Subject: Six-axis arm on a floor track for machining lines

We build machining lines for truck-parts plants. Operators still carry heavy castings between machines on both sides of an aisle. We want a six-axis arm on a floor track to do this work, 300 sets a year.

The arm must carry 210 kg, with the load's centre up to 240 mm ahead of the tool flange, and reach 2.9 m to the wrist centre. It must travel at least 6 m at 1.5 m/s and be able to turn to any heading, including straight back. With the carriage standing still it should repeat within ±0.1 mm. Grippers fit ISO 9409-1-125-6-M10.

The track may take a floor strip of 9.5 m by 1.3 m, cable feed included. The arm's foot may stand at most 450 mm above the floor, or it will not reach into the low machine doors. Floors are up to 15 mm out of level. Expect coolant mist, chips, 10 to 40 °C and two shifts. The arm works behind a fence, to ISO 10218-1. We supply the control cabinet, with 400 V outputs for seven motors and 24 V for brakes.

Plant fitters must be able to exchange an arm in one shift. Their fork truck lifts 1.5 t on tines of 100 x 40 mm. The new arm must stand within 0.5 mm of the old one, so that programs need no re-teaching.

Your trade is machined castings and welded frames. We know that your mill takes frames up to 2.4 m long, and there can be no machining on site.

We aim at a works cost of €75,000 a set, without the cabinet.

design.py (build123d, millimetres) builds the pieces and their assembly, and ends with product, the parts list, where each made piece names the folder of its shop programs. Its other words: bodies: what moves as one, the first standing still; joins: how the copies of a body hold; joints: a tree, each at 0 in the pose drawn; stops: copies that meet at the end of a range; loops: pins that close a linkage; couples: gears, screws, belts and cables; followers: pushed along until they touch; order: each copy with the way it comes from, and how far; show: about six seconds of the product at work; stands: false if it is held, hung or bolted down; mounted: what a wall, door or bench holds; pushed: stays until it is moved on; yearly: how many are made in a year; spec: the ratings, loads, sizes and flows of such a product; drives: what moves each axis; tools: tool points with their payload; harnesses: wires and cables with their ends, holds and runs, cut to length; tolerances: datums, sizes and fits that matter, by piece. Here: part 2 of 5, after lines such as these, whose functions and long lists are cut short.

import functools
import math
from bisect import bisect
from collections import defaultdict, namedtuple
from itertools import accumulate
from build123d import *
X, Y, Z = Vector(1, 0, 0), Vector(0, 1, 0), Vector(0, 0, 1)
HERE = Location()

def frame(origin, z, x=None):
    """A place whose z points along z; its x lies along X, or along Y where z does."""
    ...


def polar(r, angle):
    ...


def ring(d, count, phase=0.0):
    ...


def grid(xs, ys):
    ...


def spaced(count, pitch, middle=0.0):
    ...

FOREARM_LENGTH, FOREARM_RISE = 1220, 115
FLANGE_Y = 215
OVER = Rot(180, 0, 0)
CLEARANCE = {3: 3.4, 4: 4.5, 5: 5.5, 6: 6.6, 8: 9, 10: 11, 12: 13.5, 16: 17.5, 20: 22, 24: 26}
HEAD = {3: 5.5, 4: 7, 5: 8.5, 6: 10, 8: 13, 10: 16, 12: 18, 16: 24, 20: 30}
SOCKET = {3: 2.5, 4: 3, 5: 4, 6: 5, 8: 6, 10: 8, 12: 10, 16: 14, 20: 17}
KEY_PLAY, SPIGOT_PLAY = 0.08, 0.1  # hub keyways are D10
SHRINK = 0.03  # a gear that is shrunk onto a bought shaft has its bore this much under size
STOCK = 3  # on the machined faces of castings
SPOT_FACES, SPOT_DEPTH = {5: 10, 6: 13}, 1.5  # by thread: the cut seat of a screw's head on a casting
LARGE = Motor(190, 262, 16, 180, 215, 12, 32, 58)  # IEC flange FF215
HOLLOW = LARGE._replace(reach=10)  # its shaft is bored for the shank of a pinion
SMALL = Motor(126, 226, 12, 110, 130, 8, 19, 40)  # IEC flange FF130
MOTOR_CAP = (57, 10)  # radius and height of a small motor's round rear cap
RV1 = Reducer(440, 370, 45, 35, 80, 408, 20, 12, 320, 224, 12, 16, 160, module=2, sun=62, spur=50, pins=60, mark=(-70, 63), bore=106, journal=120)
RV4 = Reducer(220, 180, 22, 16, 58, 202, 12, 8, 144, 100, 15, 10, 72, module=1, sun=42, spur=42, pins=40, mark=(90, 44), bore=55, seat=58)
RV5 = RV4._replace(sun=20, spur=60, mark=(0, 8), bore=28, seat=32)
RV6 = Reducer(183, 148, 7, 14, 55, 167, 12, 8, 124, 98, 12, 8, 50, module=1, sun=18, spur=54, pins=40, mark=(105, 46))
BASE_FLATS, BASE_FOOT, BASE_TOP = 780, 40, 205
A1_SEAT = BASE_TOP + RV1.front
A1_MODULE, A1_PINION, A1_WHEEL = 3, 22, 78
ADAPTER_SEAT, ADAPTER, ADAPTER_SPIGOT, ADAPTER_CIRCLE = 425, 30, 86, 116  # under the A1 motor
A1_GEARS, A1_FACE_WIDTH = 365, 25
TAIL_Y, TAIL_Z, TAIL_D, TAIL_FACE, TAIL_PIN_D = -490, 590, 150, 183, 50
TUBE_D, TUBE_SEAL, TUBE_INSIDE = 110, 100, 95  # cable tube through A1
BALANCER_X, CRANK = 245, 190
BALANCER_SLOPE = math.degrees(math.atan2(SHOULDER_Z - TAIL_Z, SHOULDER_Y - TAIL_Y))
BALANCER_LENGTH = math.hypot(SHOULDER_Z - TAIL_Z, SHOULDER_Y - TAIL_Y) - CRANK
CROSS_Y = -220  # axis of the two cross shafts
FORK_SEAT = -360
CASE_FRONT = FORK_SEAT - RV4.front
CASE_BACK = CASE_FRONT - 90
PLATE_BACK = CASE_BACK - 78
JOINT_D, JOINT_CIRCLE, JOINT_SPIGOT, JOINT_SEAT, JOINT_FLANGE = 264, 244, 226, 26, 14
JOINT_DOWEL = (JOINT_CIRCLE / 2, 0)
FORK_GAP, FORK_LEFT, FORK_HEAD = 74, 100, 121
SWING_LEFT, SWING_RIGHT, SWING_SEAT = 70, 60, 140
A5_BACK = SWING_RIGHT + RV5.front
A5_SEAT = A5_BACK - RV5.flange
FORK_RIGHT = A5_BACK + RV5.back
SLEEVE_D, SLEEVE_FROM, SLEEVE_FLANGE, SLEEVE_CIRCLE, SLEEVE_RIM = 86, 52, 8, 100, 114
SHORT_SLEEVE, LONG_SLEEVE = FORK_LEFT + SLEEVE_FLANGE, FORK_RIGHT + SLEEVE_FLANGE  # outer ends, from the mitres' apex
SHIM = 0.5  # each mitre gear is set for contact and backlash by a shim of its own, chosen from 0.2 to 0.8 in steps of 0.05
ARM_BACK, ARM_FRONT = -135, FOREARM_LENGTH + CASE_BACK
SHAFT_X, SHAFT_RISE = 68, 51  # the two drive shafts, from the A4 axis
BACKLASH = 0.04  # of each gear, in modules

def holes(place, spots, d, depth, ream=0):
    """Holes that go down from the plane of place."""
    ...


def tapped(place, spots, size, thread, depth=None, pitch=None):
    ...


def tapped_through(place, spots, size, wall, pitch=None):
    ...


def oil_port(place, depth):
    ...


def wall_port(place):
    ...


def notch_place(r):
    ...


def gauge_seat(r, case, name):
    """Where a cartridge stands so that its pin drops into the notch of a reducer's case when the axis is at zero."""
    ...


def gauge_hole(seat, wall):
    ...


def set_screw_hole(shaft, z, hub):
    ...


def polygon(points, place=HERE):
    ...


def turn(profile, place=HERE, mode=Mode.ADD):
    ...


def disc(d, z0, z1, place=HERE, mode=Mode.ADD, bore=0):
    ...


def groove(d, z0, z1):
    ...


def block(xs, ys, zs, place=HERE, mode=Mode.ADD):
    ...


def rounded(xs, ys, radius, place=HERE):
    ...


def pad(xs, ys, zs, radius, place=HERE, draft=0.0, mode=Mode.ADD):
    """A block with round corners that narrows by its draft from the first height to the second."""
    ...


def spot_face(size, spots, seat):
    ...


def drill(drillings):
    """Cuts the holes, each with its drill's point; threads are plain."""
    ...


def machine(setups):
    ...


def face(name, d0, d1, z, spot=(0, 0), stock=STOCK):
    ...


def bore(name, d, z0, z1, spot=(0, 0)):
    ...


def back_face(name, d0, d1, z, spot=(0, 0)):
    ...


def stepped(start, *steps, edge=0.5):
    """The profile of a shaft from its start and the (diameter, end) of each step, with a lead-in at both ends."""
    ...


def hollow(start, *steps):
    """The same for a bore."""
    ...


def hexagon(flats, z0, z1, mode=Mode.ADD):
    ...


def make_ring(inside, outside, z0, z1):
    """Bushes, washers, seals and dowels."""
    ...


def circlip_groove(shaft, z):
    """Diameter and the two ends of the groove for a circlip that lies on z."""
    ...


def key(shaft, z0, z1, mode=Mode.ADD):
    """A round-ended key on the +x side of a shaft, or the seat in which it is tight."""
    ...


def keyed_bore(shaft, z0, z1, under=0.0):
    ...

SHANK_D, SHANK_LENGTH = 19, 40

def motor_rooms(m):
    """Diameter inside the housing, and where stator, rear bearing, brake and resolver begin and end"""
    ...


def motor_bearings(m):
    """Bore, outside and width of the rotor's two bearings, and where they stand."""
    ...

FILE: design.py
def make_motor_housing(m):
    room, stator, rear, brake, resolver = motor_rooms(m)
    (journal, outside, width), seats = motor_bearings(m)
    with BuildPart() as p:
        with BuildSketch():
            Rectangle(m.side, m.side)
            Circle(0.66 * m.side, mode=Mode.INTERSECT)
        extrude(amount=-m.flange)
        for inset, z0, z1 in ((8, -m.flange, rear[1]), (4, rear[1], brake[0]), (8, brake[0], -m.length)):
            with BuildSketch(Plane.XY.offset(z0)):
                Rectangle(m.side - inset, m.side - inset)
                Rectangle(m.circle - HEAD[m.screw] + 6, m.circle - HEAD[m.screw] + 6, rotation=45, mode=Mode.INTERSECT) if m is not SMALL else Circle(0.55 * m.side, mode=Mode.INTERSECT)
                with Locations(*ring(m.circle, 4, 45)):
                    Circle(HEAD[m.screw] / 2 + 2.5, mode=Mode.SUBTRACT)
            extrude(amount=z1 - z0)
        back = Pos(0, 0, -m.length) * OVER
        if m is SMALL:
            r, height = MOTOR_CAP
            turn([(0, 0), (r, 0), (r, height - 5), (r - 2, height - 2), (r - 8, height), (10, height), (10, height - 4), (0, height - 4)], back)
        else:
            turn([(0, 12), (0.09 * m.side, 12), (0.1 * m.side, 3), (0.24 * m.side, 3), (0.25 * m.side, 0), (0, 0)], back)
        for spot in ring(m.side if m is SMALL else 0.84 * m.side, 4, 30 if m is SMALL else 45):  # heads of the rear cap's screws
            disc(HEAD[5], -m.length - 4, -m.length, Pos(*spot), bore=SOCKET[5])
        disc(m.spigot - SPIGOT_PLAY, 0, 3.5)
        disc(journal + 1, resolver[0] - 3, 4, mode=Mode.SUBTRACT)
        disc(room, rear[1], seats[1], mode=Mode.SUBTRACT)
        disc(room, brake[0] - 2, rear[0], mode=Mode.SUBTRACT)
        disc(52, resolver[0] - 2, brake[0], mode=Mode.SUBTRACT)
        for z in seats:
            disc(outside, z, z + width, mode=Mode.SUBTRACT)
        for spot in ring(m.circle, 4, 45):
            disc(CLEARANCE[m.screw], -m.flange, 0, Pos(*spot), Mode.SUBTRACT)
    return p.part


def make_motor_plug():
    """The bright screw plug in the middle of a small motor's cap."""
    with BuildPart() as p:
        turn([(0, -4), (10, -4), (10, 1), (9, 2), (0, 2)])
        hexagon(6, -2, 2, Mode.SUBTRACT)
    return p.part


def make_motor_stator(m):
    room, (z0, z1), *_ = motor_rooms(m)
    a, b = round(0.28 * room), room / 2
    with BuildPart() as p:
        turn([(a + 3, z0), (b - 6, z0), (b - 6, z0 + 14), (b, z0 + 14), (b, z1 - 14), (b - 6, z1 - 14), (b - 6, z1), (a + 3, z1), (a + 3, z1 - 14), (a, z1 - 14), (a, z0 + 14), (a + 3, z0 + 14)])
    return p.part


# The pinion's keyed shank slides into the bored shaft, and a screw M6 through its middle draws its shoulder against the shaft's end
SHANK_FLOOR, DRAW_SEAT = HOLLOW.reach - SHANK_LENGTH - 2, HOLLOW.reach + 6
DRAW_HOLE = tapped(Pos(0, 0, SHANK_FLOOR), [(0, 0)], 6, 14)


def make_motor_rotor(m):
    room, (z0, z1), _, _, resolver = motor_rooms(m)
    (journal, _, width), seats = motor_bearings(m)
    with BuildPart() as p:
        disc(journal - 0.06, resolver[0], 0)
        disc(journal + 6, seats[0] + width + 0.05, seats[1] - 0.05)
        disc(2 * round(0.28 * room) - 2, z0 + 14, z1 - 14)
        disc(m.shaft + 0.01, 0, m.reach)
        if m is HOLLOW:
            keyed_bore(SHANK_D, SHANK_FLOOR, m.reach)
            drill(DRAW_HOLE)
        else:
            key(m.shaft, 12, m.reach - 3)
    return p.part


def make_motor_bearing(m):
    (journal, outside, width), _ = motor_bearings(m)
    return make_ring(journal, outside, 0, width)


def make_motor_brake(m):
    return make_ring(motor_bearings(m)[0][0] + 1, motor_rooms(m)[0], *motor_rooms(m)[3])


def make_motor_resolver(m):
    return make_ring(motor_bearings(m)[0][0] + 1, 52, *motor_rooms(m)[4])


SOCKET_HEIGHT, SOCKET_MOUTH = 19, 26


def socket_places(m, angles):
    """The power and the signal socket, turned by the first and the last angle from facing the flange."""
    return [frame((m.side / 2 - 4, y, z), X, Z) * Rot(0, 0, angle) for y, z, angle in ((15, -0.56 * m.length, angles[0]), (-15, -0.92 * m.length, angles[-1]))]


def make_motor_socket():
    """An angled socket that can be turned on its foot; the mouth looks along x."""
    with BuildPart() as p:
        turn([(0, 0), (13, 0), (13, 28), (10, 32), (0, 32)])
        disc(24, 0, SOCKET_MOUTH, frame((0, 0, SOCKET_HEIGHT), X))
    return p.part


# ================================================================ Cycloidal reducers


def layer(r, *shares):
    return [round(s * (r.back + r.front)) - r.back for s in shares]


def sun_d(r):
    return r.module * r.sun


def crank_radius(r):
    return r.module * (r.sun + r.spur) / 2


def reduction(r):
    """From the input gear to the carrier, with the case held; to the case, with the carrier held, it is one less."""
    return 1 + r.pins * r.spur / r.sun


def seat_floor(r):
    return layer(r, 0.68)[0]


def case_holes(r):
    return ring(r.circle, r.count, 180 / r.count)


def carrier_holes(r):
    return tapped(Pos(0, 0, r.front), ring(r.out_circle, r.out_count), r.out_screw, 2 * r.out_screw, 2 * r.out_screw + 2)


LID_SPOTS = [polar(84, a) for a in (-90, -30, 30, 90, 150, 210)]
LID_HOLES = tapped(Pos(0, 0, -RV5.back) * OVER, LID_SPOTS, 5, 16)


def make_reducer_case(r):
    inside, (z0, z1) = r.out / 2 + 6, layer(r, 0.35, 0.64)
    s = r.spigot / 2 - 0.02
    with BuildPart() as p:
        turn([(inside, -r.back), (s - 1, -r.back), (s, 1 - r.back), (s, 0), (r.d / 2, 0), (r.d / 2, r.flange), (s, r.flange), (s, r.front - 5), (s - 1, r.front - 4),
              (inside, r.front - 4), (inside, z1), (inside - 4, z1), (inside - 4, z0), (inside, z0)])
        with BuildSketch(Plane.XY.offset(z0)):
            with PolarLocations(inside - 4, r.pins):
                Circle(round(r.d / 80))
        extrude(amount=z1 - z0)
        with BuildSketch():
            with Locations(*case_holes(r)):
                Circle(CLEARANCE[r.screw] / 2)
        extrude(amount=r.flange, mode=Mode.SUBTRACT)
        extrude(polygon([(-3, 1), (0, -2), (3, 1)], notch_place(r) * Rot(90, 0, 0)), 5, both=True, mode=Mode.SUBTRACT)
        if r is RV4:  # the end shield over its spur gears
            disc(2 * inside, -r.back, 1.5 - r.back, bore=sun_d(r) + 0.4)
        if r is RV5:
            drill(LID_HOLES)
    return p.part


def make_reducer_carrier(r):
    a, b, c, d = layer(r, 0.15, 0.35, 0.64, 0.8)
    seat, pin = r.out - 2 * round(r.d / 50), round(r.d / 18)
    with BuildPart() as p:
        disc(seat, a, b)
        disc(r.out, a, b - d + c)
        turn([(0, c), (seat / 2, c), (seat / 2, d), (r.out / 2, d), (r.out / 2, r.front), (r.pilot / 2 - 0.02, r.front), (r.pilot / 2 - 0.02, r.front + 4), (r.pilot / 2 - 1, r.front + 5), (0, r.front + 5)])
        for post, crank in zip(ring(2 * crank_radius(r), 3, 60), ring(2 * crank_radius(r), 3)):
            disc(1.5 * pin, b, c, Pos(*post))
            disc(pin, a, c + 2, Pos(*crank), Mode.SUBTRACT)
        disc(r.journal or sun_d(r) + 3, a, b, mode=Mode.SUBTRACT)
        if r.bore:
            disc(r.bore, c, r.front + 5, mode=Mode.SUBTRACT)
        if r.seat:
            disc(r.seat, seat_floor(r), r.front + 5, mode=Mode.SUBTRACT)
        drill(carrier_holes(r))
    return p.part


def make_reducer_bearing(r):
    """One of the two angular-contact main bearings."""
    c, d = layer(r, 0.64, 0.8)
    return make_ring(r.out - 2 * round(r.d / 50) + 0.1, r.out + 12, 0, d - c - 0.1)


def make_reducer_seal(r):
    return make_ring(r.out + 0.1, r.out + 12, layer(r, 0.85)[0], r.front - 4)


def make_reducer_crank(r):
    """A crank with its spur gear and two opposed eccentrics."""
    g0, g1, b, m, c = layer(r, 0.03, 0.14, 0.35, 0.495, 0.64)
    pin = round(r.d / 18)
    with BuildPart() as p:
        disc(r.module * r.spur - 0.6, g0, g1)
        disc(pin, g1, c + 2)
        disc(pin + 6, b, m, Pos(1.5, 0))
        disc(pin + 6, m, c, Pos(-1.5, 0))
    return p.part


def make_reducer_disc(r, side):
    """A cycloid disc, thrown to that side."""
    b, m, c = layer(r, 0.35, 0.495, 0.64)
    pin, (z0, z1) = round(r.d / 18), (b, m) if side > 0 else (m, c)
    with BuildPart() as p:
        with BuildSketch(Plane((1.5 * side, 0, z0 + 0.3))):
            Circle(r.out / 2 - round(r.d / 80))
            Circle(sun_d(r) / 2 + 4, mode=Mode.SUBTRACT)
            with PolarLocations(crank_radius(r), 3):
                Circle(pin / 2 + 3, mode=Mode.SUBTRACT)
            with PolarLocations(crank_radius(r), 3, 60):
                Circle(0.75 * pin + 2, mode=Mode.SUBTRACT)
        extrude(amount=z1 - z0 - 0.6)
    return p.part


def make_input_gear(r, distance):
    """The shank pinion of the A2 or A3 reducer, from the motor's flange, which lies that far behind the reducer's."""
    start, end = HOLLOW.reach - SHANK_LENGTH, distance + layer(r, 0.17)[0]
    with BuildPart() as p:
        turn(stepped(start, (SHANK_D - 0.03, HOLLOW.reach), (sun_d(r), end)))
        key(SHANK_D, start + 4, HOLLOW.reach - 4)
        disc(CLEARANCE[6], start, DRAW_SEAT, mode=Mode.SUBTRACT)
        disc(HEAD[6] + 1, DRAW_SEAT, end, mode=Mode.SUBTRACT)
    return p.part


# ================================================================ Gears


def flank(module, teeth, backlash):
    """(radius, half angle of the tooth) up an involute flank of 20 degrees."""
    pitch, involute = module * teeth / 2, lambda a: math.tan(a) - a
    base = pitch * math.cos(math.radians(20))
    start, tip = max(base, pitch - 1.05 * module), pitch + module
    half = (math.pi * module / 2 - backlash) / (2 * pitch) + involute(math.radians(20))
    return [(r, half - involute(math.acos(min(base / r, 1)))) for r in (start + (tip - start) * (k / 5) ** 1.5 for k in range(6))]


def spur(module, teeth, z0, z1):
    """Spur teeth, with one on +x and the roots as the hob leaves them."""
    side, root, edges = flank(module, teeth, BACKLASH * module), module * (teeth / 2 - 1.25), []
    at = lambda r, a: Vector(r * math.cos(a), r * math.sin(a), z0)
    for k in range(teeth):
        a, step = 2 * math.pi * k / teeth, 2 * math.pi / teeth
        up, down = [at(r, a - h) for r, h in side], [at(r, a + h) for r, h in side[::-1]]
        (start, half), foot = side[0], min(root + 0.4 * module, side[0][0])
        gap = [down[-1], at(foot, a + half), at(root, a + half + 0.075 * step), at(root, a + 0.925 * step - half), at(foot, a + step - half), at(start, a + step - half)]
        edges += [Edge.make_spline(up), Edge.make_line(up[-1], down[0]), Edge.make_spline(down), *(Edge.make_line(u, v) for u, v in zip(gap, gap[1:]) if (u - v).length > 1e-4)]
    extrude(Face(Wire(edges)), z1 - z0, dir=Z)


def meshing(phase, teeth, toward, other):
    """The angle of a gear of other teeth that lies toward that angle from one of these teeth and this phase."""
    return toward + 180 + (180 + (toward - phase) * teeth) / other


def mitre(module, teeth, width, hub, back, shaft):
    """A Zerol mitre gear with its apex at the origin and a tooth on +x; its teeth are drawn straight"""
    cone, c = module * teeth / math.sqrt(2), math.sqrt(0.5)
    side = flank(module, teeth / c, 0.1 * module)
    side = [(cone - 1.4 * module, side[0][1]), *side[2:]]
    at = lambda r, h: Vector(*polar(r * c, math.degrees(h / c)), (2 * cone - r) * c)
    heel, toe = [at(r, -h) for r, h in side] + [at(r, h) for r, h in side[::-1]], 1 - width / cone
    heel = [v * (cone / v.dot(Vector(c, 0, c))) for v in heel]
    tooth = Solid.make_loft([Wire.make_polygon([v * f for v in heel]) for f in (0.995, toe + 0.01)], True)
    r, z = (cone - 1.25 * module) * c, (cone + 1.25 * module) * c
    with BuildPart() as p:
        turn([(0, z * toe), (r * toe, z * toe), (r, z), (r - 3, z + 3), (hub / 2, z + 3), (hub / 2, back - 1), (0, back - 1)])
        disc(max(30, shaft + 5), back - 1, back)
        add([tooth.rotate(Axis.Z, 360 * k / teeth) for k in range(teeth)])
        keyed_bore(shaft, 0, back)
    return p.part


# ================================================================ Drive of axis 1

ADAPTER_HOLES = [*holes(Pos(0, 0, ADAPTER - 4), ring(ADAPTER_CIRCLE, 6), CLEARANCE[10], ADAPTER + 3), *tapped(Pos(0, 0, ADAPTER), ring(LARGE.circle, 4, 45), 12, 22, 25)]
ADAPTER_BORE = 75
A1_TEETH_FROM = ADAPTER_SEAT + ADAPTER - A1_GEARS - A1_FACE_WIDTH - 2
A1_HUB, A1_PINION_SPAN = 50, (6, A1_TEETH_FROM + A1_FACE_WIDTH + 4)
HUB_PLAY = 0.04  # a bore of F7 slides onto a motor's shaft by hand; the key drives the hub, and set screws hold it
A1_PINION_LOCKS = [(LARGE.shaft, z) for z in (20, 45)]
A1_PINION_HOLES = [h for lock in A1_PINION_LOCKS for h in set_screw_hole(*lock, A1_HUB)]
TUBE_SPAN, A1_BEARING = (BASE_TOP - 29, ADAPTER_SEAT - 4), A1_GEARS + A1_FACE_WIDTH - 13
# The tooth force stands still on the tube and runs round in the centre gear: the bearing is pressed into the gear on the bench, and slides onto a seat of g6 on the tube
CABLE_TUBE = (TUBE_SPAN[0], (TUBE_SEAL, A1_BEARING), (104.97, A1_BEARING + 13), (TUBE_D + 0.1, TUBE_SPAN[1]))


def make_motor_adapter():
    with BuildPart() as p:
        pad((-95, 95), (-95, 95), (0, ADAPTER), 14)
        disc(ADAPTER_SPIGOT - SPIGOT_PLAY, -5, 0)
        disc(LARGE.spigot, ADAPTER - 4, ADAPTER, mode=Mode.SUBTRACT)
        disc(ADAPTER_BORE, -5, ADAPTER, mode=Mode.SUBTRACT)
        for spot in ring(ADAPTER_CIRCLE, 6):
            disc(18, ADAPTER - 15, ADAPTER, Pos(*spot), Mode.SUBTRACT)
        drill(ADAPTER_HOLES)
    return p.part


def make_a1_pinion():
    with BuildPart() as p:
        spur(A1_MODULE, A1_PINION, A1_TEETH_FROM, A1_PINION_SPAN[1])
        disc(A1_HUB, A1_PINION_SPAN[0], A1_TEETH_FROM)
        keyed_bore(LARGE.shaft, *A1_PINION_SPAN, -HUB_PLAY)
        drill(A1_PINION_HOLES)
    return p.part


def make_a1_centre_gear():
    z = A1_SEAT - A1_GEARS
    with BuildPart() as p:
        spur(A1_MODULE, A1_WHEEL, z - A1_FACE_WIDTH, z)
        disc(sun_d(RV1), z, layer(RV1, 0.15)[0] - 0.1)
        disc(RV1.journal - 0.1, z, layer(RV1, 0.35)[0])
        turn(hollow(z - A1_FACE_WIDTH, (130, A1_SEAT - A1_BEARING), (122, A1_SEAT - A1_BEARING + 2), (RV1.bore, 10)), mode=Mode.SUBTRACT)
    return p.part


def make_cable_tube():
    with BuildPart() as p:
        turn(stepped(*CABLE_TUBE))
        disc(TUBE_INSIDE, *TUBE_SPAN, mode=Mode.SUBTRACT)
    return p.part


# ================================================================ Wrist fork and swing body

FORK_REAR, FORK_FLANGE = frame((0, FORK_SEAT, 0), -Y), 110
FORK_INSETS = (2, -1.5, 2.5)  # the draft of its outline: at the left side, the parting and the right side
FORK_RECESS = (112, 114, -98)  # for the A5 reducer: its radius at the seat and at the top, and where its flat begins
FORK_RIGHT_SIDE, FORK_LEFT_SIDE = frame((FORK_RIGHT, 0, 0), X), frame((-FORK_LEFT, 0, 0), -X)
A5 = frame((A5_BACK, 0, 0), -X)
A6 = frame((0, SWING_SEAT, 0), Y)
SLEEVE_SCREWS = ring(SLEEVE_CIRCLE, 4)
FORK_NECK, PLATE_NECK = 62, 73
COVER_SCREWS = [(CROSS_Y + u, v) for u, v in (polar(68.5, 140), polar(68.5, 220))]
LEFT_NECK_SCREWS, RIGHT_NECK_SCREWS = (grid([-140], spaced(2, 2 * neck - 19)) for neck in (FORK_NECK, PLATE_NECK))
LEFT_COVER_SCREWS, RIGHT_COVER_SCREWS = COVER_SCREWS + LEFT_NECK_SCREWS + [polar(107.5, a) for a in (-105, -35, 35, 105)], COVER_SCREWS + LID_SPOTS[:4]
# Belts 5MGT, 25 wide. A5: 12.4 N m rated and 31 peak pull 260 and 650 N on 60 teeth; A6: 195 and 490 N on 40 teeth
Belt = namedtuple("Belt", "teeth length roller")  # the roller's place is along and across the belt, from its first pulley
A5_BELT, A6_BELT = Belt(60, 750, (82, 34)), Belt(40, 650, (82, 18))
ROLLER_D, ROLLER_THROW = 32, 4  # eccentric rollers that tension the belts
RIGHT_ROLLER, LEFT_ROLLER = ((CROSS_Y + belt.roller[0] + ROLLER_THROW, belt.roller[1]) for belt in (A5_BELT, A6_BELT))
BRIDGE_FRONT, BRIDGE_HALF = -122, 13  # carries the buffers that the swing body's ribs meet at 126 degrees
WRIST_BUFFERS = [frame((0, -140, side * BRIDGE_HALF), Z * side) for side in (1, -1)]
FORK_PORTS, SWING_PORTS = ([frame((0, y, side * z), Z * side) for side in (1, -1)] for y, z in ((CROSS_Y, 79.5), (0, 84)))  # filler and drain
REAR_SLEEVE_SEAT = FORK_SEAT - CROSS_Y + FORK_LEFT
FORK_SETUPS = [
    (FORK_LEFT_SIDE, [bore("bearing seat", 200, -21, 0), bore("sleeve bore", SLEEVE_D, -48, 0, (CROSS_Y, 0))]),
    (FORK_RIGHT_SIDE, [face("A5 case seat", 170, 223, A5_SEAT - FORK_RIGHT), bore("A5 case spigot", RV5.spigot, FORK_GAP - FORK_RIGHT - 2, A5_SEAT - FORK_RIGHT),
                       bore("sleeve bore", SLEEVE_D, -88, 0, (CROSS_Y, 0))]),
    (FORK_REAR, [face("A4 case seat", 170, 228, 0), bore("A4 case spigot", RV4.spigot, -RV4.back - 1, 0), face("sleeve seat", 76, 118, REAR_SLEEVE_SEAT),
                 bore("sleeve bore", SLEEVE_D, REAR_SLEEVE_SEAT - 48, REAR_SLEEVE_SEAT)])]
FORK_HOLES = [
    *(h for at in (FORK_LEFT_SIDE * Pos(CROSS_Y, 0), FORK_RIGHT_SIDE * Pos(CROSS_Y, 0), FORK_REAR * Pos(0, 0, REAR_SLEEVE_SEAT)) for h in tapped(at, SLEEVE_SCREWS, 6, 14)),
    *tapped(FORK_LEFT_SIDE, LEFT_COVER_SCREWS, 5, 14), *tapped(FORK_RIGHT_SIDE, COVER_SCREWS, 5, 16),
    *tapped(FORK_LEFT_SIDE, [LEFT_ROLLER], 6, 17), *tapped(FORK_RIGHT_SIDE, [RIGHT_ROLLER], 6, 19),
    *tapped(frame((A5_SEAT, 0, 0), X), case_holes(RV5), 8, 17), *tapped(FORK_REAR, case_holes(RV4), 8, 17),
    *tapped_through(WRIST_BUFFERS[0], [(0, 0)], 8, 2 * BRIDGE_HALF), *(h for at in FORK_PORTS for h in oil_port(at, 31))]


def cheek(head, neck, inset, place):
    """The side outline of the fork: a round head on axis 5, a neck, and a boss round the cross shafts."""
    with BuildSketch(mode=Mode.PRIVATE) as s:
        Circle(head - inset)
        with Locations((CROSS_Y, 0)):
            Circle(78 - inset)
        with Locations((CROSS_Y / 2, 0)):
            Rectangle(-CROSS_Y, 2 * (neck - inset))
        fillet([v for v in s.vertices() if abs(v.Y) > 1], 22 + inset)
    return place * s.sketch.face()


@functools.cache
def fork_blank():
    with BuildPart() as p:
        loft([cheek(FORK_HEAD, FORK_NECK, inset, frame((x, 0, 0), X)) for x, inset in zip((-FORK_LEFT - STOCK, 0, FORK_RIGHT + STOCK), FORK_INSETS)], ruled=True)
        seat = frame((A5_SEAT + STOCK, 0, 0), X)
        turn([(0, 0), (FORK_RECESS[0], 0), (FORK_RECESS[1], 45), (0, 45)], seat, Mode.SUBTRACT)
        pad((FORK_RECESS[2], 140), (-140, 140), (45, 0), 5, seat, draft=3, mode=Mode.SUBTRACT)
        with BuildSketch(Plane.XY):
            with BuildLine():
                Polyline((58, -250), (0, -250), (0, FORK_SEAT - STOCK), (FORK_FLANGE, FORK_SEAT - STOCK), (FORK_FLANGE, FORK_SEAT + 26))
                Spline((FORK_FLANGE, FORK_SEAT + 26), (92, FORK_SEAT + 45), (74, FORK_SEAT + 75), (58, -250))
            make_face()
        revolve(axis=Axis.Y)
    return p.part


@functools.cache
def fork_core():
    across = frame((0, 0, 0), X)
    with BuildPart() as p:
        pad((-FORK_GAP, FORK_GAP), (-166, 150), (-135, 135), 14)
        block((-FORK_GAP, FORK_GAP), (-166, BRIDGE_FRONT), (-BRIDGE_HALF, BRIDGE_HALF), mode=Mode.SUBTRACT)
        for zs in ((-48, -BRIDGE_HALF - 1), (BRIDGE_HALF + 1, 48)):
            pad((-148, -112), zs, (FORK_GAP - 1, FORK_RIGHT - 28), 8, across)
        pad((-54, 54), (CROSS_Y - 54, CROSS_Y + 45), (-50, 50), 6)
        disc(SLEEVE_D - 2 * STOCK, -FORK_LEFT - STOCK, FORK_RIGHT + STOCK, across * Pos(CROSS_Y, 0))
        disc(124, 80, FORK_RIGHT - 21, across * Pos(CROSS_Y, 0))
        disc(200 - 2 * STOCK, -FORK_LEFT - STOCK, 0, across)
        disc(RV5.spigot - 2 * STOCK, 0, A5_SEAT + STOCK, across)
        turn([(0, -100), (SLEEVE_D / 2 - STOCK, -100), (SLEEVE_D / 2 - STOCK, REAR_SLEEVE_SEAT + STOCK), (60, REAR_SLEEVE_SEAT + STOCK), (62, -RV4.back - 2),
              (RV4.spigot / 2 - STOCK, -RV4.back - 2), (RV4.spigot / 2 - STOCK, STOCK), (0, STOCK)], FORK_REAR)
    return p.part


def make_wrist_fork():
    with BuildPart() as p:
        add(fork_blank())
        add(fork_core(), mode=Mode.SUBTRACT)
        for side in (FORK_LEFT_SIDE, FORK_RIGHT_SIDE):
            block((CROSS_Y - 85, 130), (-130, 130), (0, 10), side, Mode.SUBTRACT)
        machine(FORK_SETUPS)
        drill(FORK_HOLES)
    return p.part


COVER_SEAT, COVER_WALL, COVER_HEIGHT = 8, 4, 51
COVER_FLANGE = COVER_SEAT + SPOT_DEPTH
LEFT_COVER, RIGHT_COVER = (117, FORK_NECK), (93.5, PLATE_NECK)  # head, neck


def cover_blank(head, neck, stock=0):
    top = COVER_HEIGHT
    with BuildPart() as p:
        loft([cheek(head, neck, inset, Pos(0, 0, z)) for z, inset in ((-stock, 3 - stock / 16), (COVER_FLANGE, 3.5))], ruled=True)
        loft([cheek(head, neck, inset, Pos(0, 0, z)) for z, inset in ((COVER_FLANGE, 15), (top - 8, 16.5), (top - 2.5, 19.5), (top, 25))], ruled=True)
    return p.part


def cover_core(head, neck):
    top = COVER_HEIGHT - COVER_WALL
    with BuildPart() as p:
        loft([cheek(head, neck, inset, Pos(0, 0, z)) for z, inset in ((-STOCK, 18.5), (COVER_FLANGE, 19), (top - 5, 20.5), (top - 1.5, 22.5), (top, 26))], ruled=True)
    return p.part


def cover_holes(spots):
    return holes(Pos(0, 0, COVER_FLANGE), spots, CLEARANCE[5], COVER_FLANGE + STOCK + 1)


def make_left_cover():
    with BuildPart() as p:
        add(cover_blank(*LEFT_COVER))
        add(cover_core(*LEFT_COVER), mode=Mode.SUBTRACT)
        drill(cover_holes(LEFT_COVER_SCREWS))
        spot_face(5, LEFT_COVER_SCREWS, COVER_SEAT)
    return p.part


def make_right_cover():
    with BuildPart() as p:
        add(cover_blank(*RIGHT_COVER))
        add(cover_core(*RIGHT_COVER), mode=Mode.SUBTRACT)
        drill(cover_holes(RIGHT_COVER_SCREWS + RIGHT_NECK_SCREWS))
        spot_face(5, RIGHT_COVER_SCREWS + RIGHT_NECK_SCREWS, COVER_SEAT)
    return p.part


BELT_PLATE, BELT_SPIGOT, BELT_BOSS, BELT_WINDOW = 8, (RV5.out + 12 - SPIGOT_PLAY, -1.5), (62, 20), 116
BELT_SEATS = (42, 47)  # of the seal and the bearing
BELT_PLATE_HOLES = [*holes(Pos(0, 0, BELT_PLATE), COVER_SCREWS + LID_SPOTS, CLEARANCE[5], BELT_PLATE + 1), *holes(Pos(0, 0, BELT_PLATE), [RIGHT_ROLLER], CLEARANCE[6], BELT_PLATE + 1),
                    *tapped_through(Pos(0, 0, BELT_PLATE), RIGHT_NECK_SCREWS, 5, BELT_PLATE)]


def make_belt_plate():
    """Centred in the A5 reducer's case, it carries the input shaft's bearing and the seal that keeps the oil from the belt"""
    with BuildPart() as p:
        extrude(cheek(*RIGHT_COVER, 3, HERE), BELT_PLATE, dir=Z)
        disc(*BELT_SPIGOT, 0)
        disc(BELT_BOSS[0], BELT_PLATE, BELT_BOSS[1])
        disc(BELT_SEATS[0], BELT_SPIGOT[1], BELT_PLATE, mode=Mode.SUBTRACT)
        disc(BELT_SEATS[1], BELT_PLATE, BELT_BOSS[1], mode=Mode.SUBTRACT)
        disc(BELT_WINDOW, 0, BELT_PLATE, Pos(CROSS_Y, 0), Mode.SUBTRACT)
        drill(BELT_PLATE_HOLES)
    return p.part


SWING_LEFT_SIDE, SWING_RIGHT_SIDE = frame((-SWING_LEFT, 0, 0), -X), frame((SWING_RIGHT, 0, 0), X)
SWING_WEB, TRUNNION_PILOT, TRUNNION_SCREWS = 18, 128, ring(144, 8, 22.5)
CLAMP_D, CLAMP_THICK, CLAMP_SEAT = 118, 5, 123
SWING_GAUGE = gauge_seat(RV5, A5, "Mastering cartridge")
SWING_SETUPS = [
    (A6, [face("A6 case seat", 138, 256, 0), bore("A6 case spigot", RV6.spigot, -RV6.back - 1, 0), face("sleeve seat", 76, 116, FORK_LEFT - SWING_SEAT),
          bore("sleeve bore", SLEEVE_D, 44 - SWING_SEAT, FORK_LEFT - SWING_SEAT)]),
    (SWING_RIGHT_SIDE, [face("carrier seat", 54, 170, 0), bore("carrier pilot", RV5.pilot, -SWING_WEB - 4, 0), back_face("clamp ring seat", RV5.pilot, CLAMP_SEAT, -SWING_WEB)]),
    (SWING_LEFT_SIDE, [face("trunnion seat", 118, 170, 0), bore("trunnion pilot", TRUNNION_PILOT, -6, 0)])]

SWING_HOLES = [
    *tapped_through(A6, case_holes(RV6), 8, 17), *tapped(frame((0, FORK_LEFT, 0), Y), SLEEVE_SCREWS, 6, 14),
    *holes(SWING_RIGHT_SIDE, ring(RV5.out_circle, RV5.out_count, 180), CLEARANCE[10], SWING_WEB + 1), *tapped(SWING_LEFT_SIDE, TRUNNION_SCREWS, 6, 17),
    *tapped_through(SWING_GAUGE, [(0, 0)], 12, 14), *(h for at in SWING_PORTS for h in wall_port(at))]


@functools.cache
def swing_blank():
    with BuildPart() as p:
        turn([(0, -SWING_LEFT - STOCK), (81, -SWING_LEFT - STOCK), (84, -40), (84, 30), (81, SWING_RIGHT + STOCK), (0, SWING_RIGHT + STOCK)], frame((0, 0, 0), X, -Y))
        turn([(0, 20), (58, 20), (60, 86), (68, 97), (70, 122), (92, 126), (92, SWING_SEAT + STOCK), (0, SWING_SEAT + STOCK)], frame((0, 0, 0), Y))
        for side in (1, -1):  # the stop ribs, and the ear for the mastering cartridge
            loft([rounded((-half, half), (y, 132), 2, Pos(0, 0, side * z)) for half, y, z in ((16, 99, 55), (14, 124.5, 90))], ruled=True)
            pad((80, 124), (126.5, SWING_SEAT + 2), (0, side * 13), 3, draft=2)
    return p.part


@functools.cache
def swing_core():
    with BuildPart() as p:
        r, x = TRUNNION_PILOT / 2 - STOCK, SWING_RIGHT - SWING_WEB - STOCK
        turn([(0, -SWING_LEFT - STOCK), (r, -SWING_LEFT - STOCK), (r, -44), (r + 11, -33), (r + 11, x - 10), (r, x), (RV5.pilot / 2 - STOCK, x),
              (RV5.pilot / 2 - STOCK, SWING_RIGHT + STOCK), (0, SWING_RIGHT + STOCK)], frame((0, 0, 0), X, -Y))
        seat = FORK_LEFT - SWING_SEAT + STOCK
        turn([(0, -120), (SLEEVE_D / 2 - 5, -120), (SLEEVE_D / 2 - STOCK, seat), (58.5, seat), (59, -RV6.back - 2), (RV6.spigot / 2 - STOCK, -RV6.back - 2),
              (RV6.spigot / 2 - STOCK, STOCK), (0, STOCK)], A6)
    return p.part


def make_swing_body():
    with BuildPart() as p:
        add(swing_blank())
        add(swing_core(), mode=Mode.SUBTRACT)
        machine(SWING_SETUPS)
        drill(SWING_HOLES)
    return p.part


# 15 screws M10 at 38 kN on the circle of 100 pass 4270 N m at a friction of 0.15, and the ring presses the casting with 110 MPa
CLAMP_RING, CLAMP_BORE = (-6.9, (RV4.pilot - SPIGOT_PLAY, 0), (CLAMP_D, CLAMP_THICK)), 66
CLAMP_HOLES = holes(Pos(0, 0, CLAMP_THICK), ring(RV4.out_circle, RV4.out_count), CLEARANCE[10], CLAMP_THICK + 1)


def make_clamp_ring():
    """Lies under the heads of the carrier screws of A4 and A5"""
    with BuildPart() as p:
        turn(stepped(*CLAMP_RING))
        disc(CLAMP_BORE, CLAMP_RING[0], CLAMP_THICK, mode=Mode.SUBTRACT)
        drill(CLAMP_HOLES)
    return p.part


# ISO 9409-1-125-6-M10
TOOL_D, TOOL_CIRCLE, TOOL_PILOT, TOOL_THICK = 160, 125, 80, FLANGE_Y - SWING_SEAT - RV6.front
TOOL_SHAPE, TOOL_BORE = (0, (TOOL_D, TOOL_THICK)), (0, (RV6.pilot, 6), (40, TOOL_THICK - 8), (TOOL_PILOT, TOOL_THICK))
TOOL_HOLES = [*tapped_through(Pos(0, 0, TOOL_THICK), ring(TOOL_CIRCLE, 6, 15), 10, TOOL_THICK), *holes(Pos(0, 0, TOOL_THICK), [polar(TOOL_CIRCLE / 2, 45)], 9.8, TOOL_THICK + 3, ream=10),
              *holes(Pos(0, 0, TOOL_THICK), ring(RV6.out_circle, RV6.out_count), CLEARANCE[8], TOOL_THICK + 1),
              *holes(Rot(0, 0, RV6.mark[0]) * frame((TOOL_D / 2, 0, 4), X), [(0, 0)], 2, 1)]  # A6 is at zero when this dot stands at the notch of the case


def make_tool_flange():
    with BuildPart() as p:
        turn(stepped(*TOOL_SHAPE))
        turn(hollow(*TOOL_BORE), mode=Mode.SUBTRACT)
        drill(TOOL_HOLES)
        for spot in ring(RV6.out_circle, RV6.out_count):
            disc(14, TOOL_THICK - 9, TOOL_THICK, Pos(*spot), Mode.SUBTRACT)
    return p.part


# ================================================================ Shafts of the wrist: z runs out from the mitres' apex

SMALL_MITRE, LARGE_MITRE = 22, 32
PULLEY_BORE, PULLEY_HUB, PULLEY_RIM, BELT_WIDTH = 19, 22, (2, 32), 25
RIGHT_PULLEYS = FORK_RIGHT + BELT_BOSS[1]
A5_GEARS = (66, 86)  # from the gear housing's front face
TUBE_FROM, TUBE_END, THRUST = 34.5, CROSS_Y - CASE_BACK + 10, 4
TUBE_BEARINGS = (SLEEVE_FROM + 3, SHORT_SLEEVE - 12)
SEAL_LEAD, SEAL_TRACK = (22.5, 3), (24, 11)  # the cone that opens a seal's lip, and its hardened track from the sleeve's end
MITRE_SHAFT = (17, (14.02, 30), (30, SLEEVE_FROM), (25.01, SHORT_SLEEVE - SEAL_LEAD[1]), ((25.01, SEAL_LEAD[0]), SHORT_SLEEVE), (19.02, SHORT_SLEEVE + PULLEY_HUB))
MITRE_SHAFT_KEYS = [(14, 18.5, 10), (19, SHORT_SLEEVE + 3, 16)]  # shaft, start, length
CROSS_SHAFT = (33, (22.02, SLEEVE_FROM), ((SEAL_LEAD[0], 25.01), SLEEVE_FROM + SEAL_LEAD[1]), (25.01, LONG_SLEEVE), (30, RIGHT_PULLEYS), (19.02, RIGHT_PULLEYS + PULLEY_HUB))
CROSS_SHAFT_KEYS = [(22, 34.5, 16), (19, RIGHT_PULLEYS + 3, 16)]
DRIVE_TUBE = (TUBE_FROM, (36.02, SLEEVE_FROM), (41, SLEEVE_FROM + 2), (35, TUBE_BEARINGS[0]), (30.01, TUBE_END))
TUBE_BORE, TUBE_GROOVE = (TUBE_FROM, (21, TUBE_FROM + 13), (16, TUBE_END - 13), (21, TUBE_END)), circlip_groove(30, TUBE_BEARINGS[1] + 9)
TUBE_KEYS = [(36, TUBE_FROM + 1, 16), (30, CROSS_Y - CASE_FRONT + A5_GEARS[0] + 2, 16)]
CENTRE_TAIL, CENTRE_GROOVE = TUBE_END + THRUST + 3, circlip_groove(15, TUBE_END + THRUST + SHIM)
CENTRE_SHAFT = (17, (14.02, TUBE_FROM - THRUST - SHIM), (14.99, CENTRE_TAIL), (13.99, CENTRE_TAIL + 19))
CENTRE_KEYS = [(14, 18.5, 10), (14, CENTRE_TAIL + 1.5, 16)]


def keyed_shaft(steps, keys):
    with BuildPart() as p:
        turn(stepped(*steps))
        for shaft, start, length in keys:
            key(shaft, start, start + length, Mode.SUBTRACT)
    return p.part


def make_mitre_shaft():
    return keyed_shaft(MITRE_SHAFT, MITRE_SHAFT_KEYS)


def make_cross_shaft():
    return keyed_shaft(CROSS_SHAFT, CROSS_SHAFT_KEYS)


def make_centre_shaft():
    with BuildPart() as p:
        add(keyed_shaft(CENTRE_SHAFT, CENTRE_KEYS))
        groove(*CENTRE_GROOVE)
    return p.part


def make_drive_tube():
    with BuildPart() as p:
        add(keyed_shaft(DRIVE_TUBE, TUBE_KEYS))
        turn(hollow(*TUBE_BORE), mode=Mode.SUBTRACT)
        groove(*TUBE_GROOVE)
    return p.part


def sleeve_outside(end):
    return SLEEVE_FROM, (54, SLEEVE_FROM + 8), (SLEEVE_D - SPIGOT_PLAY, end - SLEEVE_FLANGE + SHIM), (SLEEVE_RIM, end)


def sleeve_inside(end):
    return SLEEVE_FROM, (47, SLEEVE_FROM + 12), (42, end - 12), (47, end)


def sleeve_holes(end):
    return holes(Pos(0, 0, end), SLEEVE_SCREWS, CLEARANCE[6], SLEEVE_FLANGE + 1)


def bearing_sleeve(end):
    with BuildPart() as p:
        turn(stepped(*sleeve_outside(end)))
        turn(hollow(*sleeve_inside(end)), mode=Mode.SUBTRACT)
        drill(sleeve_holes(end))
    return p.part


def make_short_sleeve():
    return bearing_sleeve(SHORT_SLEEVE)


def make_long_sleeve():
    return bearing_sleeve(LONG_SLEEVE)


TRUNNION_RIM, TRUNNION_BEARING = 166, FORK_LEFT - 20.5
TRUNNION = (SLEEVE_FROM, (62, SWING_LEFT - 5), (TRUNNION_PILOT - SPIGOT_PLAY, SWING_LEFT + SHIM), (TRUNNION_RIM, TRUNNION_BEARING), (160.02, FORK_LEFT), (62, SHORT_SLEEVE))
TRUNNION_HOLES = holes(Pos(0, 0, FORK_LEFT), TRUNNION_SCREWS, CLEARANCE[6], FORK_LEFT - SWING_LEFT + 1)


def make_trunnion():
    with BuildPart() as p:
        turn(stepped(*TRUNNION))
        turn(hollow(*sleeve_inside(SHORT_SLEEVE)), mode=Mode.SUBTRACT)
        drill(TRUNNION_HOLES)
    return p.part


SLEEVE_SHIM, TRUNNION_SHIM = (SLEEVE_D, SLEEVE_RIM, SLEEVE_SCREWS), (TRUNNION_PILOT, TRUNNION_RIM - 4, TRUNNION_SCREWS)


def shim_flat(spigot, rim, spots):
    with BuildSketch(mode=Mode.PRIVATE) as s:
        Circle(rim / 2)
        Circle(spigot / 2 + 0.2, mode=Mode.SUBTRACT)
        with Locations(*spots):
            Circle(CLEARANCE[6] / 2, mode=Mode.SUBTRACT)
    return s.sketch.face()


def make_sleeve_shim():
    with BuildPart() as p:
        extrude(shim_flat(*SLEEVE_SHIM), SHIM, dir=Z)
    return p.part


def make_trunnion_shim():
    with BuildPart() as p:
        extrude(shim_flat(*TRUNNION_SHIM), SHIM, dir=Z)
    return p.part


def make_small_mitre():
    return mitre(2, SMALL_MITRE, 9, 30, 30, 14)


def make_large_mitre(shaft):
    return mitre(2.5, LARGE_MITRE, 13, shaft + 21, SLEEVE_FROM, shaft)


def pulley_radius(teeth):
    return 5 * teeth / (2 * math.pi) - 0.57


def make_pulley(teeth, flanged):
    """One pulley of each pair has no flanges, so that the belt slides onto it as the other one goes onto its shaft."""
    r, (start, end) = pulley_radius(teeth), PULLEY_RIM
    with BuildPart() as p:
        with BuildSketch(Plane.XY.offset(start)):
            Circle(r)
            with PolarLocations(r - 0.5, teeth):
                Circle(1.6, mode=Mode.SUBTRACT)
        extrude(amount=end - start)
        disc(31, 0, start)
        for z in (start, end - 1.5) if flanged else ():
            disc(2 * r + 5, z, z + 1.5)
        disc(2 * r - 14, PULLEY_HUB, end, mode=Mode.SUBTRACT)
        keyed_bore(PULLEY_BORE, 0, PULLEY_HUB)
        drill(pulley_hole(teeth))
    return p.part


def pulley_hole(teeth):
    return set_screw_hole(PULLEY_BORE, PULLEY_HUB / 2, 2 * pulley_radius(teeth))


def make_belt(belt):
    """The back of a toothed belt, from a pulley at the origin under its roller to one along x."""
    with BuildPart() as p:
        for thick, mode in ((2, Mode.ADD), (0, Mode.SUBTRACT)):
            wheels = [(Vector(), pulley_radius(belt.teeth) + thick), (Vector(belt.roller), thick - 2 - ROLLER_D / 2), (X * -CROSS_Y, pulley_radius(belt.teeth) + thick)]
            spans = []
            for (a, r), (b, s) in zip(wheels, wheels[1:] + wheels[:1]):
                out = (b - a).normalized().rotate(Axis.Z, math.degrees(math.acos((r - s) / (b - a).length)))
                spans.append((a + out * r, b + out * s))
            with BuildSketch(Plane.XY.offset((sum(PULLEY_RIM) - BELT_WIDTH) / 2)):
                with BuildLine():
                    for (start, end), (onward, _) in zip(spans, spans[1:] + spans[:1]):
                        Line(start, end)
                        TangentArc(end, onward, tangent=end - start)
                make_face()
            extrude(amount=BELT_WIDTH, mode=mode)
    return p.part


ROLLER_HUB, ROLLER_TOP, ROLLER_SEAT = 22, 43, 35


def make_tension_roller():
    with BuildPart() as p:
        disc(ROLLER_D, 11, ROLLER_TOP, Pos(-ROLLER_THROW, 0), bore=ROLLER_HUB + 0.06)
    return p.part


def make_roller_hub():
    with BuildPart() as p:
        disc(ROLLER_HUB, 0, ROLLER_TOP, Pos(-ROLLER_THROW, 0))
        turn(hollow(0, (CLEARANCE[6], ROLLER_SEAT), (11, ROLLER_TOP)), mode=Mode.SUBTRACT)
    return p.part


# ================================================================ Gear housing of the wrist: z runs back from its front face

GEAR_CASE = frame((0, CASE_FRONT, 0), -Y)
CASE_LENGTH, PLATE_END = CASE_FRONT - CASE_BACK, CASE_FRONT - PLATE_BACK
WRIST_MODULE, A4_PINION, A4_WHEEL, A4_GEARS = 2, 18, 67, (41, 61)
A5_PINION, A5_IDLER, A5_WHEEL = 20, 26, 27
A4_PINION_SPAN, A5_PINION_SPAN = ((start - 2, end + 2) for start, end in (A4_GEARS, A5_GEARS))
SHAFTS = [(-SHAFT_X, SHAFT_RISE), (SHAFT_X, SHAFT_RISE)]
SHAFT_ANGLE, SHAFT_OFFSET = math.degrees(math.atan2(SHAFT_RISE, SHAFT_X)), math.hypot(SHAFT_X, SHAFT_RISE)
IDLER_OFFSET, IDLER_REACH = (WRIST_MODULE * (A5_IDLER + teeth) / 2 for teeth in (A5_WHEEL, A5_PINION))
IDLER_ANGLE = SHAFT_ANGLE + math.degrees(math.acos((IDLER_OFFSET ** 2 + SHAFT_OFFSET ** 2 - IDLER_REACH ** 2) / (2 * IDLER_OFFSET * SHAFT_OFFSET)))
IDLER_SPOT = polar(IDLER_OFFSET, IDLER_ANGLE)
IDLER_BORE = (A5_GEARS[0], (32, A5_GEARS[0] + 9), (29, A5_GEARS[1] - 9), (32, A5_GEARS[1]))
IDLER_PIN, IDLER_GROOVE = (A5_GEARS[0] - 3, (15.01, A5_GEARS[1]), (19, CASE_LENGTH), (16.05, CASE_LENGTH + 28)), circlip_groove(15, A5_GEARS[0] - 1.1)
CASE_WEB, CASE_SKIRT, CARRIER_SEAT = 24, 26, 182
INPUT_BEARINGS = (seat_floor(RV4) - RV4.front, 5)
A4_WHEEL_BORE, A5_WHEEL_BORE = 50, 30
A4_WHEEL_KEY = (A4_WHEEL_BORE, A4_GEARS[0], 18)
PLATE_SCREWS, PLATE_DOWELS = [polar(97, a) for a in (0, 90, 180, 240, 300)], [polar(97, a) for a in (210, 330)]
CASE_GAUGE = gauge_seat(RV4, Pos(0, 0, -RV4.front), "Short mastering cartridge")
CASE_PORTS = [Rot(0, 0, angle) * frame((114.8, 0, 50), X) for angle in (112, 270)]  # filler and drain
CASE_SETUPS = [(Pos(0, 0, CASE_LENGTH), [face("joint face", 140, 272, 0), face("clamp ring seat", 54, CLAMP_SEAT, CASE_WEB - CASE_LENGTH)]),
               (OVER, [face("skirt", 170, 240, CASE_SKIRT), face("carrier seat", 54, CARRIER_SEAT, 0), bore("carrier pilot", RV4.pilot, -CASE_WEB - 1, 0)])]
CASE_HOLES = [*holes(Pos(0, 0, CASE_LENGTH), ring(JOINT_CIRCLE, 12, 15), CLEARANCE[8], JOINT_FLANGE + 1), *tapped(Pos(0, 0, CASE_LENGTH), PLATE_SCREWS, 8, 25),
              *holes(Pos(0, 0, CASE_LENGTH), PLATE_DOWELS, 7.8, 14, ream=8), *holes(Pos(0, 0, CASE_LENGTH), [JOINT_DOWEL], 7.8, JOINT_FLANGE + 2, ream=8.03),
              *holes(OVER, ring(RV4.out_circle, RV4.out_count), CLEARANCE[10], CASE_WEB + 1), *gauge_hole(CASE_GAUGE, 20), *(h for at in CASE_PORTS for h in wall_port(at))]
PLATE_FRONT = Pos(0, 0, CASE_LENGTH) * OVER
# The A6 coupling, from the motor's flange: each hub is slit and clamped by a screw. A key reaches that of the centre shaft through a plugged hole in the motor plate.
A6_COUPLING_FROM, A6_COUPLING_D, A6_COUPLING_LENGTH, A6_HUB, A6_CLAMP_X = 10, 40, 50, 17, 13.5
A6_CLAMPS = [frame((-A6_CLAMP_X, -5, z), -Y) for z in (6, A6_COUPLING_LENGTH - 6)]
KEY_HOLE = frame((A6_CLAMP_X, -JOINT_SPIGOT / 2, PLATE_END - A6_COUPLING_FROM - A6_CLAMPS[1].position.Z), -Y)
PLATE_HOLES = [*holes(Pos(0, 0, PLATE_END), PLATE_SCREWS, CLEARANCE[8], PLATE_END - CASE_LENGTH + 1), *tapped(Pos(0, 0, PLATE_END), ring(SMALL.circle, 4), 8, 16),
               *holes(PLATE_FRONT, [(x, -y) for x, y in PLATE_DOWELS], 7.8, 14, ream=8.03), *holes(PLATE_FRONT, [polar(IDLER_OFFSET, -IDLER_ANGLE)], 15.8, 31, ream=16),
               *holes(KEY_HOLE, [(0, 0)], 12, 105), *tapped(KEY_HOLE, [(0, 0)], 16, 18, 22, 1.5)]
PLATE_SHAPE = (CASE_LENGTH, (JOINT_SPIGOT - 0.06, CASE_LENGTH + 40), (JOINT_SPIGOT - 4, PLATE_END))
PLATE_BORE = (CASE_LENGTH, (47, CASE_LENGTH + 9), (44, PLATE_END - 4), (SMALL.spigot, PLATE_END))
JAW_D, JAW_HUB, JAW_GAP = 40, 25, 16
STUB_END = PLATE_END + JAW_HUB
STUB = ((26, CASE_LENGTH), (20.01, PLATE_END), (19.02, STUB_END))
STUB_KEY = (19, PLATE_END + 5, 16)
MOTOR_FACE = FOREARM_LENGTH + CASE_FRONT - ARM_BACK
# Between its two journals a drive shaft is thicker, so that it runs well below its whirling speed
DRIVE_FROM, DRIVE_TO, DRIVE_D, DRIVE_JOURNAL = STUB_END + JAW_GAP, MOTOR_FACE - SMALL.reach - 1, 25, 32
DRIVE_SHAFT = (DRIVE_FROM, (19.02, DRIVE_FROM + DRIVE_JOURNAL), (DRIVE_D, DRIVE_TO - DRIVE_JOURNAL), (19.02, DRIVE_TO))
DRIVE_SHAFT_KEYS = [(19, DRIVE_FROM + 4, 16), (19, DRIVE_TO - 22, 16)]
COUPLING, COUPLING_LOCKS = (0, (26, 2), (30, 60)), [(SMALL.shaft, z) for z in (15, 45)]
COUPLING_HOLES = [h for lock in COUPLING_LOCKS for h in set_screw_hole(*lock, COUPLING[-1][0])]


@functools.cache
def gear_housing_blank():
    with BuildPart() as p:
        z = CASE_LENGTH - JOINT_FLANGE
        turn([(0, -STOCK), (93, -STOCK), (94, -CASE_SKIRT - STOCK), (112.5, -CASE_SKIRT - STOCK), (114.8, z), (JOINT_D / 2 - 0.5, z), (JOINT_D / 2, CASE_LENGTH + STOCK), (0, CASE_LENGTH + STOCK)])
    return p.part


@functools.cache
def gear_housing_core():
    with BuildPart() as p:
        floor = CASE_WEB + STOCK
        turn([(0, -STOCK), (RV4.pilot / 2 - STOCK - 1, -STOCK), (RV4.pilot / 2 - STOCK, floor), (92, floor), (100.5, floor + 8), (102, CASE_LENGTH + STOCK), (0, CASE_LENGTH + STOCK)])
        for spot in PLATE_SCREWS + PLATE_DOWELS:
            turn([(0, 0), (14, 0), (12, CASE_LENGTH + STOCK), (0, CASE_LENGTH + STOCK)], Pos(*spot), Mode.SUBTRACT)
        for angle in (SHAFT_ANGLE, 180 - SHAFT_ANGLE):
            pad((20, SHAFT_OFFSET + 24.5), (-24.5, 24.5), (CASE_LENGTH + STOCK, A4_PINION_SPAN[0] - 3), 24, Rot(0, 0, angle), draft=1.5)
    return p.part


def make_gear_housing():
    with BuildPart() as p:
        add(gear_housing_blank())
        add(gear_housing_core(), mode=Mode.SUBTRACT)
        machine(CASE_SETUPS)
        drill(CASE_HOLES)
    return p.part


def make_motor_plate():
    with BuildPart() as p:
        turn(stepped(*PLATE_SHAPE))
        turn(hollow(*PLATE_BORE), mode=Mode.SUBTRACT)
        for spot in SHAFTS:
            disc(36, CASE_LENGTH, PLATE_END, Pos(*spot), Mode.SUBTRACT)
            for z in (CASE_LENGTH, PLATE_END - 12):
                disc(42, z, z + 12, Pos(*spot), Mode.SUBTRACT)
        drill(PLATE_HOLES[:-1])
        drill(PLATE_HOLES[-1:])
    return p.part


def make_a4_wheel():
    with BuildPart() as p:
        spur(WRIST_MODULE, A4_WHEEL, *A4_GEARS)
        keyed_bore(A4_WHEEL_BORE, *A4_GEARS, SHRINK)
    return p.part


def make_a5_wheel():
    with BuildPart() as p:
        spur(WRIST_MODULE, A5_WHEEL, *A5_GEARS)
        keyed_bore(A5_WHEEL_BORE, *A5_GEARS, SHRINK)
    return p.part


def make_idler_gear():
    with BuildPart() as p:
        spur(WRIST_MODULE, A5_IDLER, *A5_GEARS)
        turn(hollow(*IDLER_BORE), mode=Mode.SUBTRACT)
    return p.part


def make_idler_pin():
    with BuildPart() as p:
        turn(stepped(*IDLER_PIN))
        groove(*IDLER_GROOVE)
    return p.part


def stub_pinion(teeth, span):
    with BuildPart() as p:
        add(keyed_shaft((span[0] + 2, *STUB), [STUB_KEY]))
        spur(WRIST_MODULE, teeth, *span)
        turn([(0, STUB_END - 3.5), (2, STUB_END), (0, STUB_END)], mode=Mode.SUBTRACT)
    return p.part


def make_pinion_shaft():
    return stub_pinion(A4_PINION, A4_PINION_SPAN)


def make_a5_pinion_shaft():
    return stub_pinion(A5_PINION, A5_PINION_SPAN)


def make_drive_shaft():
    return keyed_shaft(DRIVE_SHAFT, DRIVE_SHAFT_KEYS)


def jaw(angle, z, half=15):
    return polygon([polar(r, angle + a) for r, a in ((10, -half), (JAW_D / 2 - 0.2, -half), (JAW_D / 2 - 0.2, half), (10, half))], Pos(0, 0, z))


def make_jaw_hub(phase):
    """Its pointed jaws find their way into the spider unseen."""
    with BuildPart() as p:
        turn(stepped(0, (26, 2), (JAW_D, JAW_HUB), edge=0.1))
        for angle in range(phase, 360, 120):
            loft([jaw(angle, JAW_HUB), jaw(angle, JAW_HUB + JAW_GAP - 5), jaw(angle, JAW_HUB + JAW_GAP - 1.5, 2)], ruled=True)
        keyed_bore(19, 0, JAW_HUB)
    return p.part


def make_jaw_spider():
    with BuildPart() as p:
        disc(JAW_D - 2, JAW_HUB + 2, JAW_HUB + JAW_GAP - 2, bore=10)
        for angle in range(0, 360, 60):
            extrude(jaw(angle, JAW_HUB, 14.5), JAW_GAP, dir=Z, mode=Mode.SUBTRACT)
    return p.part


def make_coupling_sleeve():
    with BuildPart() as p:
        turn(stepped(*COUPLING))
        keyed_bore(SMALL.shaft, 0, COUPLING[-1][1], -HUB_PLAY)
        drill(COUPLING_HOLES)
    return p.part


def make_a6_coupling():
    r, end = A6_COUPLING_D / 2, A6_COUPLING_LENGTH
    with BuildPart() as p:
        turn(stepped(0, (2 * r, A6_HUB), (2 * r - 4, end - A6_HUB), (2 * r, end)))
        disc(2 * r - 10, A6_HUB, end - A6_HUB, mode=Mode.SUBTRACT)
        keyed_bore(19, 0, A6_HUB)
        keyed_bore(14, end - A6_HUB, end)
        for seat, side in zip(A6_CLAMPS, (1, -1)):
            z = seat.position.Z
            block((-r, 0), (-0.5, 0.5), spaced(2, 14, z), mode=Mode.SUBTRACT)
            block((-r, 0), (-r, r), spaced(2, 1, z + 7 * side), mode=Mode.SUBTRACT)
            turn(hollow(-r - 5, (5, -5), (CLEARANCE[5], 0), (HEAD[5] + 1, r)), seat, Mode.SUBTRACT)
    return p.part


def make_a4_input_shaft():
    front, rear = INPUT_BEARINGS
    start = layer(RV4, 0.03)[0] - RV4.front
    with BuildPart() as p:
        add(keyed_shaft((start, (sun_d(RV4), front), (45.01, front + 7), (49, front + 11), (55, rear), (50.01, A4_GEARS[1])), [A4_WHEEL_KEY]))
        disc(32, start, A4_GEARS[1], mode=Mode.SUBTRACT)
    return p.part


def make_a5_input_shaft():
    nose, sun = A5_BACK - seat_floor(RV5), A5_BACK - layer(RV5, 0.17)[0]
    return keyed_shaft((nose - 9, (15.01, nose), (17, sun), (sun_d(RV5), FORK_RIGHT - 1), (30, RIGHT_PULLEYS - 12), (25.01, RIGHT_PULLEYS), CROSS_SHAFT[-1]), CROSS_SHAFT_KEYS[1:])


A6_GEAR_LOCK, A6_GEAR_HUB = (19, SHORT_SLEEVE + 8), 31


def make_a6_input_gear():
    with BuildPart() as p:
        disc(A6_GEAR_HUB, SHORT_SLEEVE, SWING_SEAT - 6)
        disc(sun_d(RV6), SWING_SEAT - 6, SWING_SEAT + layer(RV6, 0.17)[0])
        keyed_bore(19, SHORT_SLEEVE, SHORT_SLEEVE + PULLEY_HUB + 0.5)
        drill(set_screw_hole(*A6_GEAR_LOCK, A6_GEAR_HUB))
    return p.part


# ================================================================ Balancer: z runs from the tail pivot to the crank pin, x along the pins

BALANCER = frame((BALANCER_X, TAIL_Y, TAIL_Z), Vector(0, *polar(1, BALANCER_SLOPE)))
# Oil on the rod side, over 1.7 l of nitrogen: 150 bar with the link arm upright; 189 bar, 34 kN and 6450 N m at 85 degrees, after 195 of stroke.
# A quick stroke on a hot day gives 222 bar; the bursting disc opens at 280.
CYLINDER_BORE, BARREL_D, ROD_D, GLAND_D, CYLINDER_THREAD = 60, 90, 36, 50, 68
BARREL_FROM, HEAD_FROM, HEAD_TO = 66, 400, 445
BARREL_SPIGOT, RECESS, PORT_Y = 82, HEAD_FROM + 6, 33
O_RING_Z, BELLOWS_FROM = RECESS + 10, HEAD_TO + 4
# Each seal enters over a cone of 15 to 20 degrees: in the head, in the barrel, and at both ends of the rod
HEAD_LEAD = ((GLAND_D + 3, RECESS), (GLAND_D, RECESS + 4.5))
# An O-ring seals the piston on its spigot. The rod is held by its flats while the nut is tightened to 80 kN, twice the oil's pull.
PISTON, PISTON_BORE, PISTON_THREAD, ROD_THREAD, ROD_NECK, ROD_FLATS = (150, 186), 27, 24, 27, 32, 27
ROD_END = round(BALANCER_LENGTH) - 50
ACCUMULATOR_Y = 125
HEAD_FRONT, HEAD_REAR = Pos(0, 0, HEAD_TO), Pos(0, 0, HEAD_FROM) * OVER
HEAD_HALF = (52, ACCUMULATOR_Y + 30)
HEAD_PLUGS = [frame((0, side * HEAD_HALF[1], HEAD_FROM + 26), Y * side) for side in (1, -1)]
GAUGE = frame((HEAD_HALF[0], 95, HEAD_FROM + 26), X, Z)
HEAD_HOLES = [*tapped(HEAD_REAR, grid([0], (-ACCUMULATOR_Y, ACCUMULATOR_Y)), 20, 16, 24, 1.5), *holes(Pos(0, 0, RECESS) * OVER, grid([0], (-PORT_Y, PORT_Y)), 6, 19),
              *(h for at in HEAD_PLUGS for h in (*holes(at, [(0, 0)], 12, HEAD_HALF[1] - PORT_Y + 1), *tapped(at, [(0, 0)], 16, 13, 16, 1.5))), *tapped(GAUGE, [(0, 0)], 12, 13, HEAD_HALF[0] - 1, 1.5)]
EYE_HALF, EYE_NECK, HEAD_ROUND = 20, 44, 38
BARREL, SEAL_GROOVE = (BARREL_FROM, (BARREL_D, HEAD_FROM), (BARREL_SPIGOT - 0.04, RECESS - 0.5)), (CYLINDER_BORE - 9, PISTON[0] + 15, PISTON[0] + 21)
PISTON_SHAPE, GUIDE_GROOVES = (PISTON[0], (CYLINDER_BORE - 0.6, PISTON[1])), [(CYLINDER_BORE - 3, z, z + 6.3) for z in (PISTON[0] + 4, PISTON[1] - 10)]
EYE = (-48, (BARREL_D, BARREL_FROM), (CYLINDER_THREAD - 4, BARREL_FROM + 5), (CYLINDER_THREAD, BARREL_FROM + 28))
BARREL_BORE = (BARREL_FROM, (CYLINDER_THREAD, BARREL_FROM + 32), (CYLINDER_THREAD - 2, BARREL_FROM + 62), ((CYLINDER_THREAD - 2, CYLINDER_BORE), BARREL_FROM + 73),
               (CYLINDER_BORE, HEAD_FROM - 12), (74, RECESS - 0.5))
BREATHER = frame((BARREL_D / 2, 0, BARREL_FROM + 55), X)
BARREL_HOLES = tapped_through(BREATHER, [(0, 0)], 10, (BARREL_D - CYLINDER_THREAD) / 2 + 2, 1)
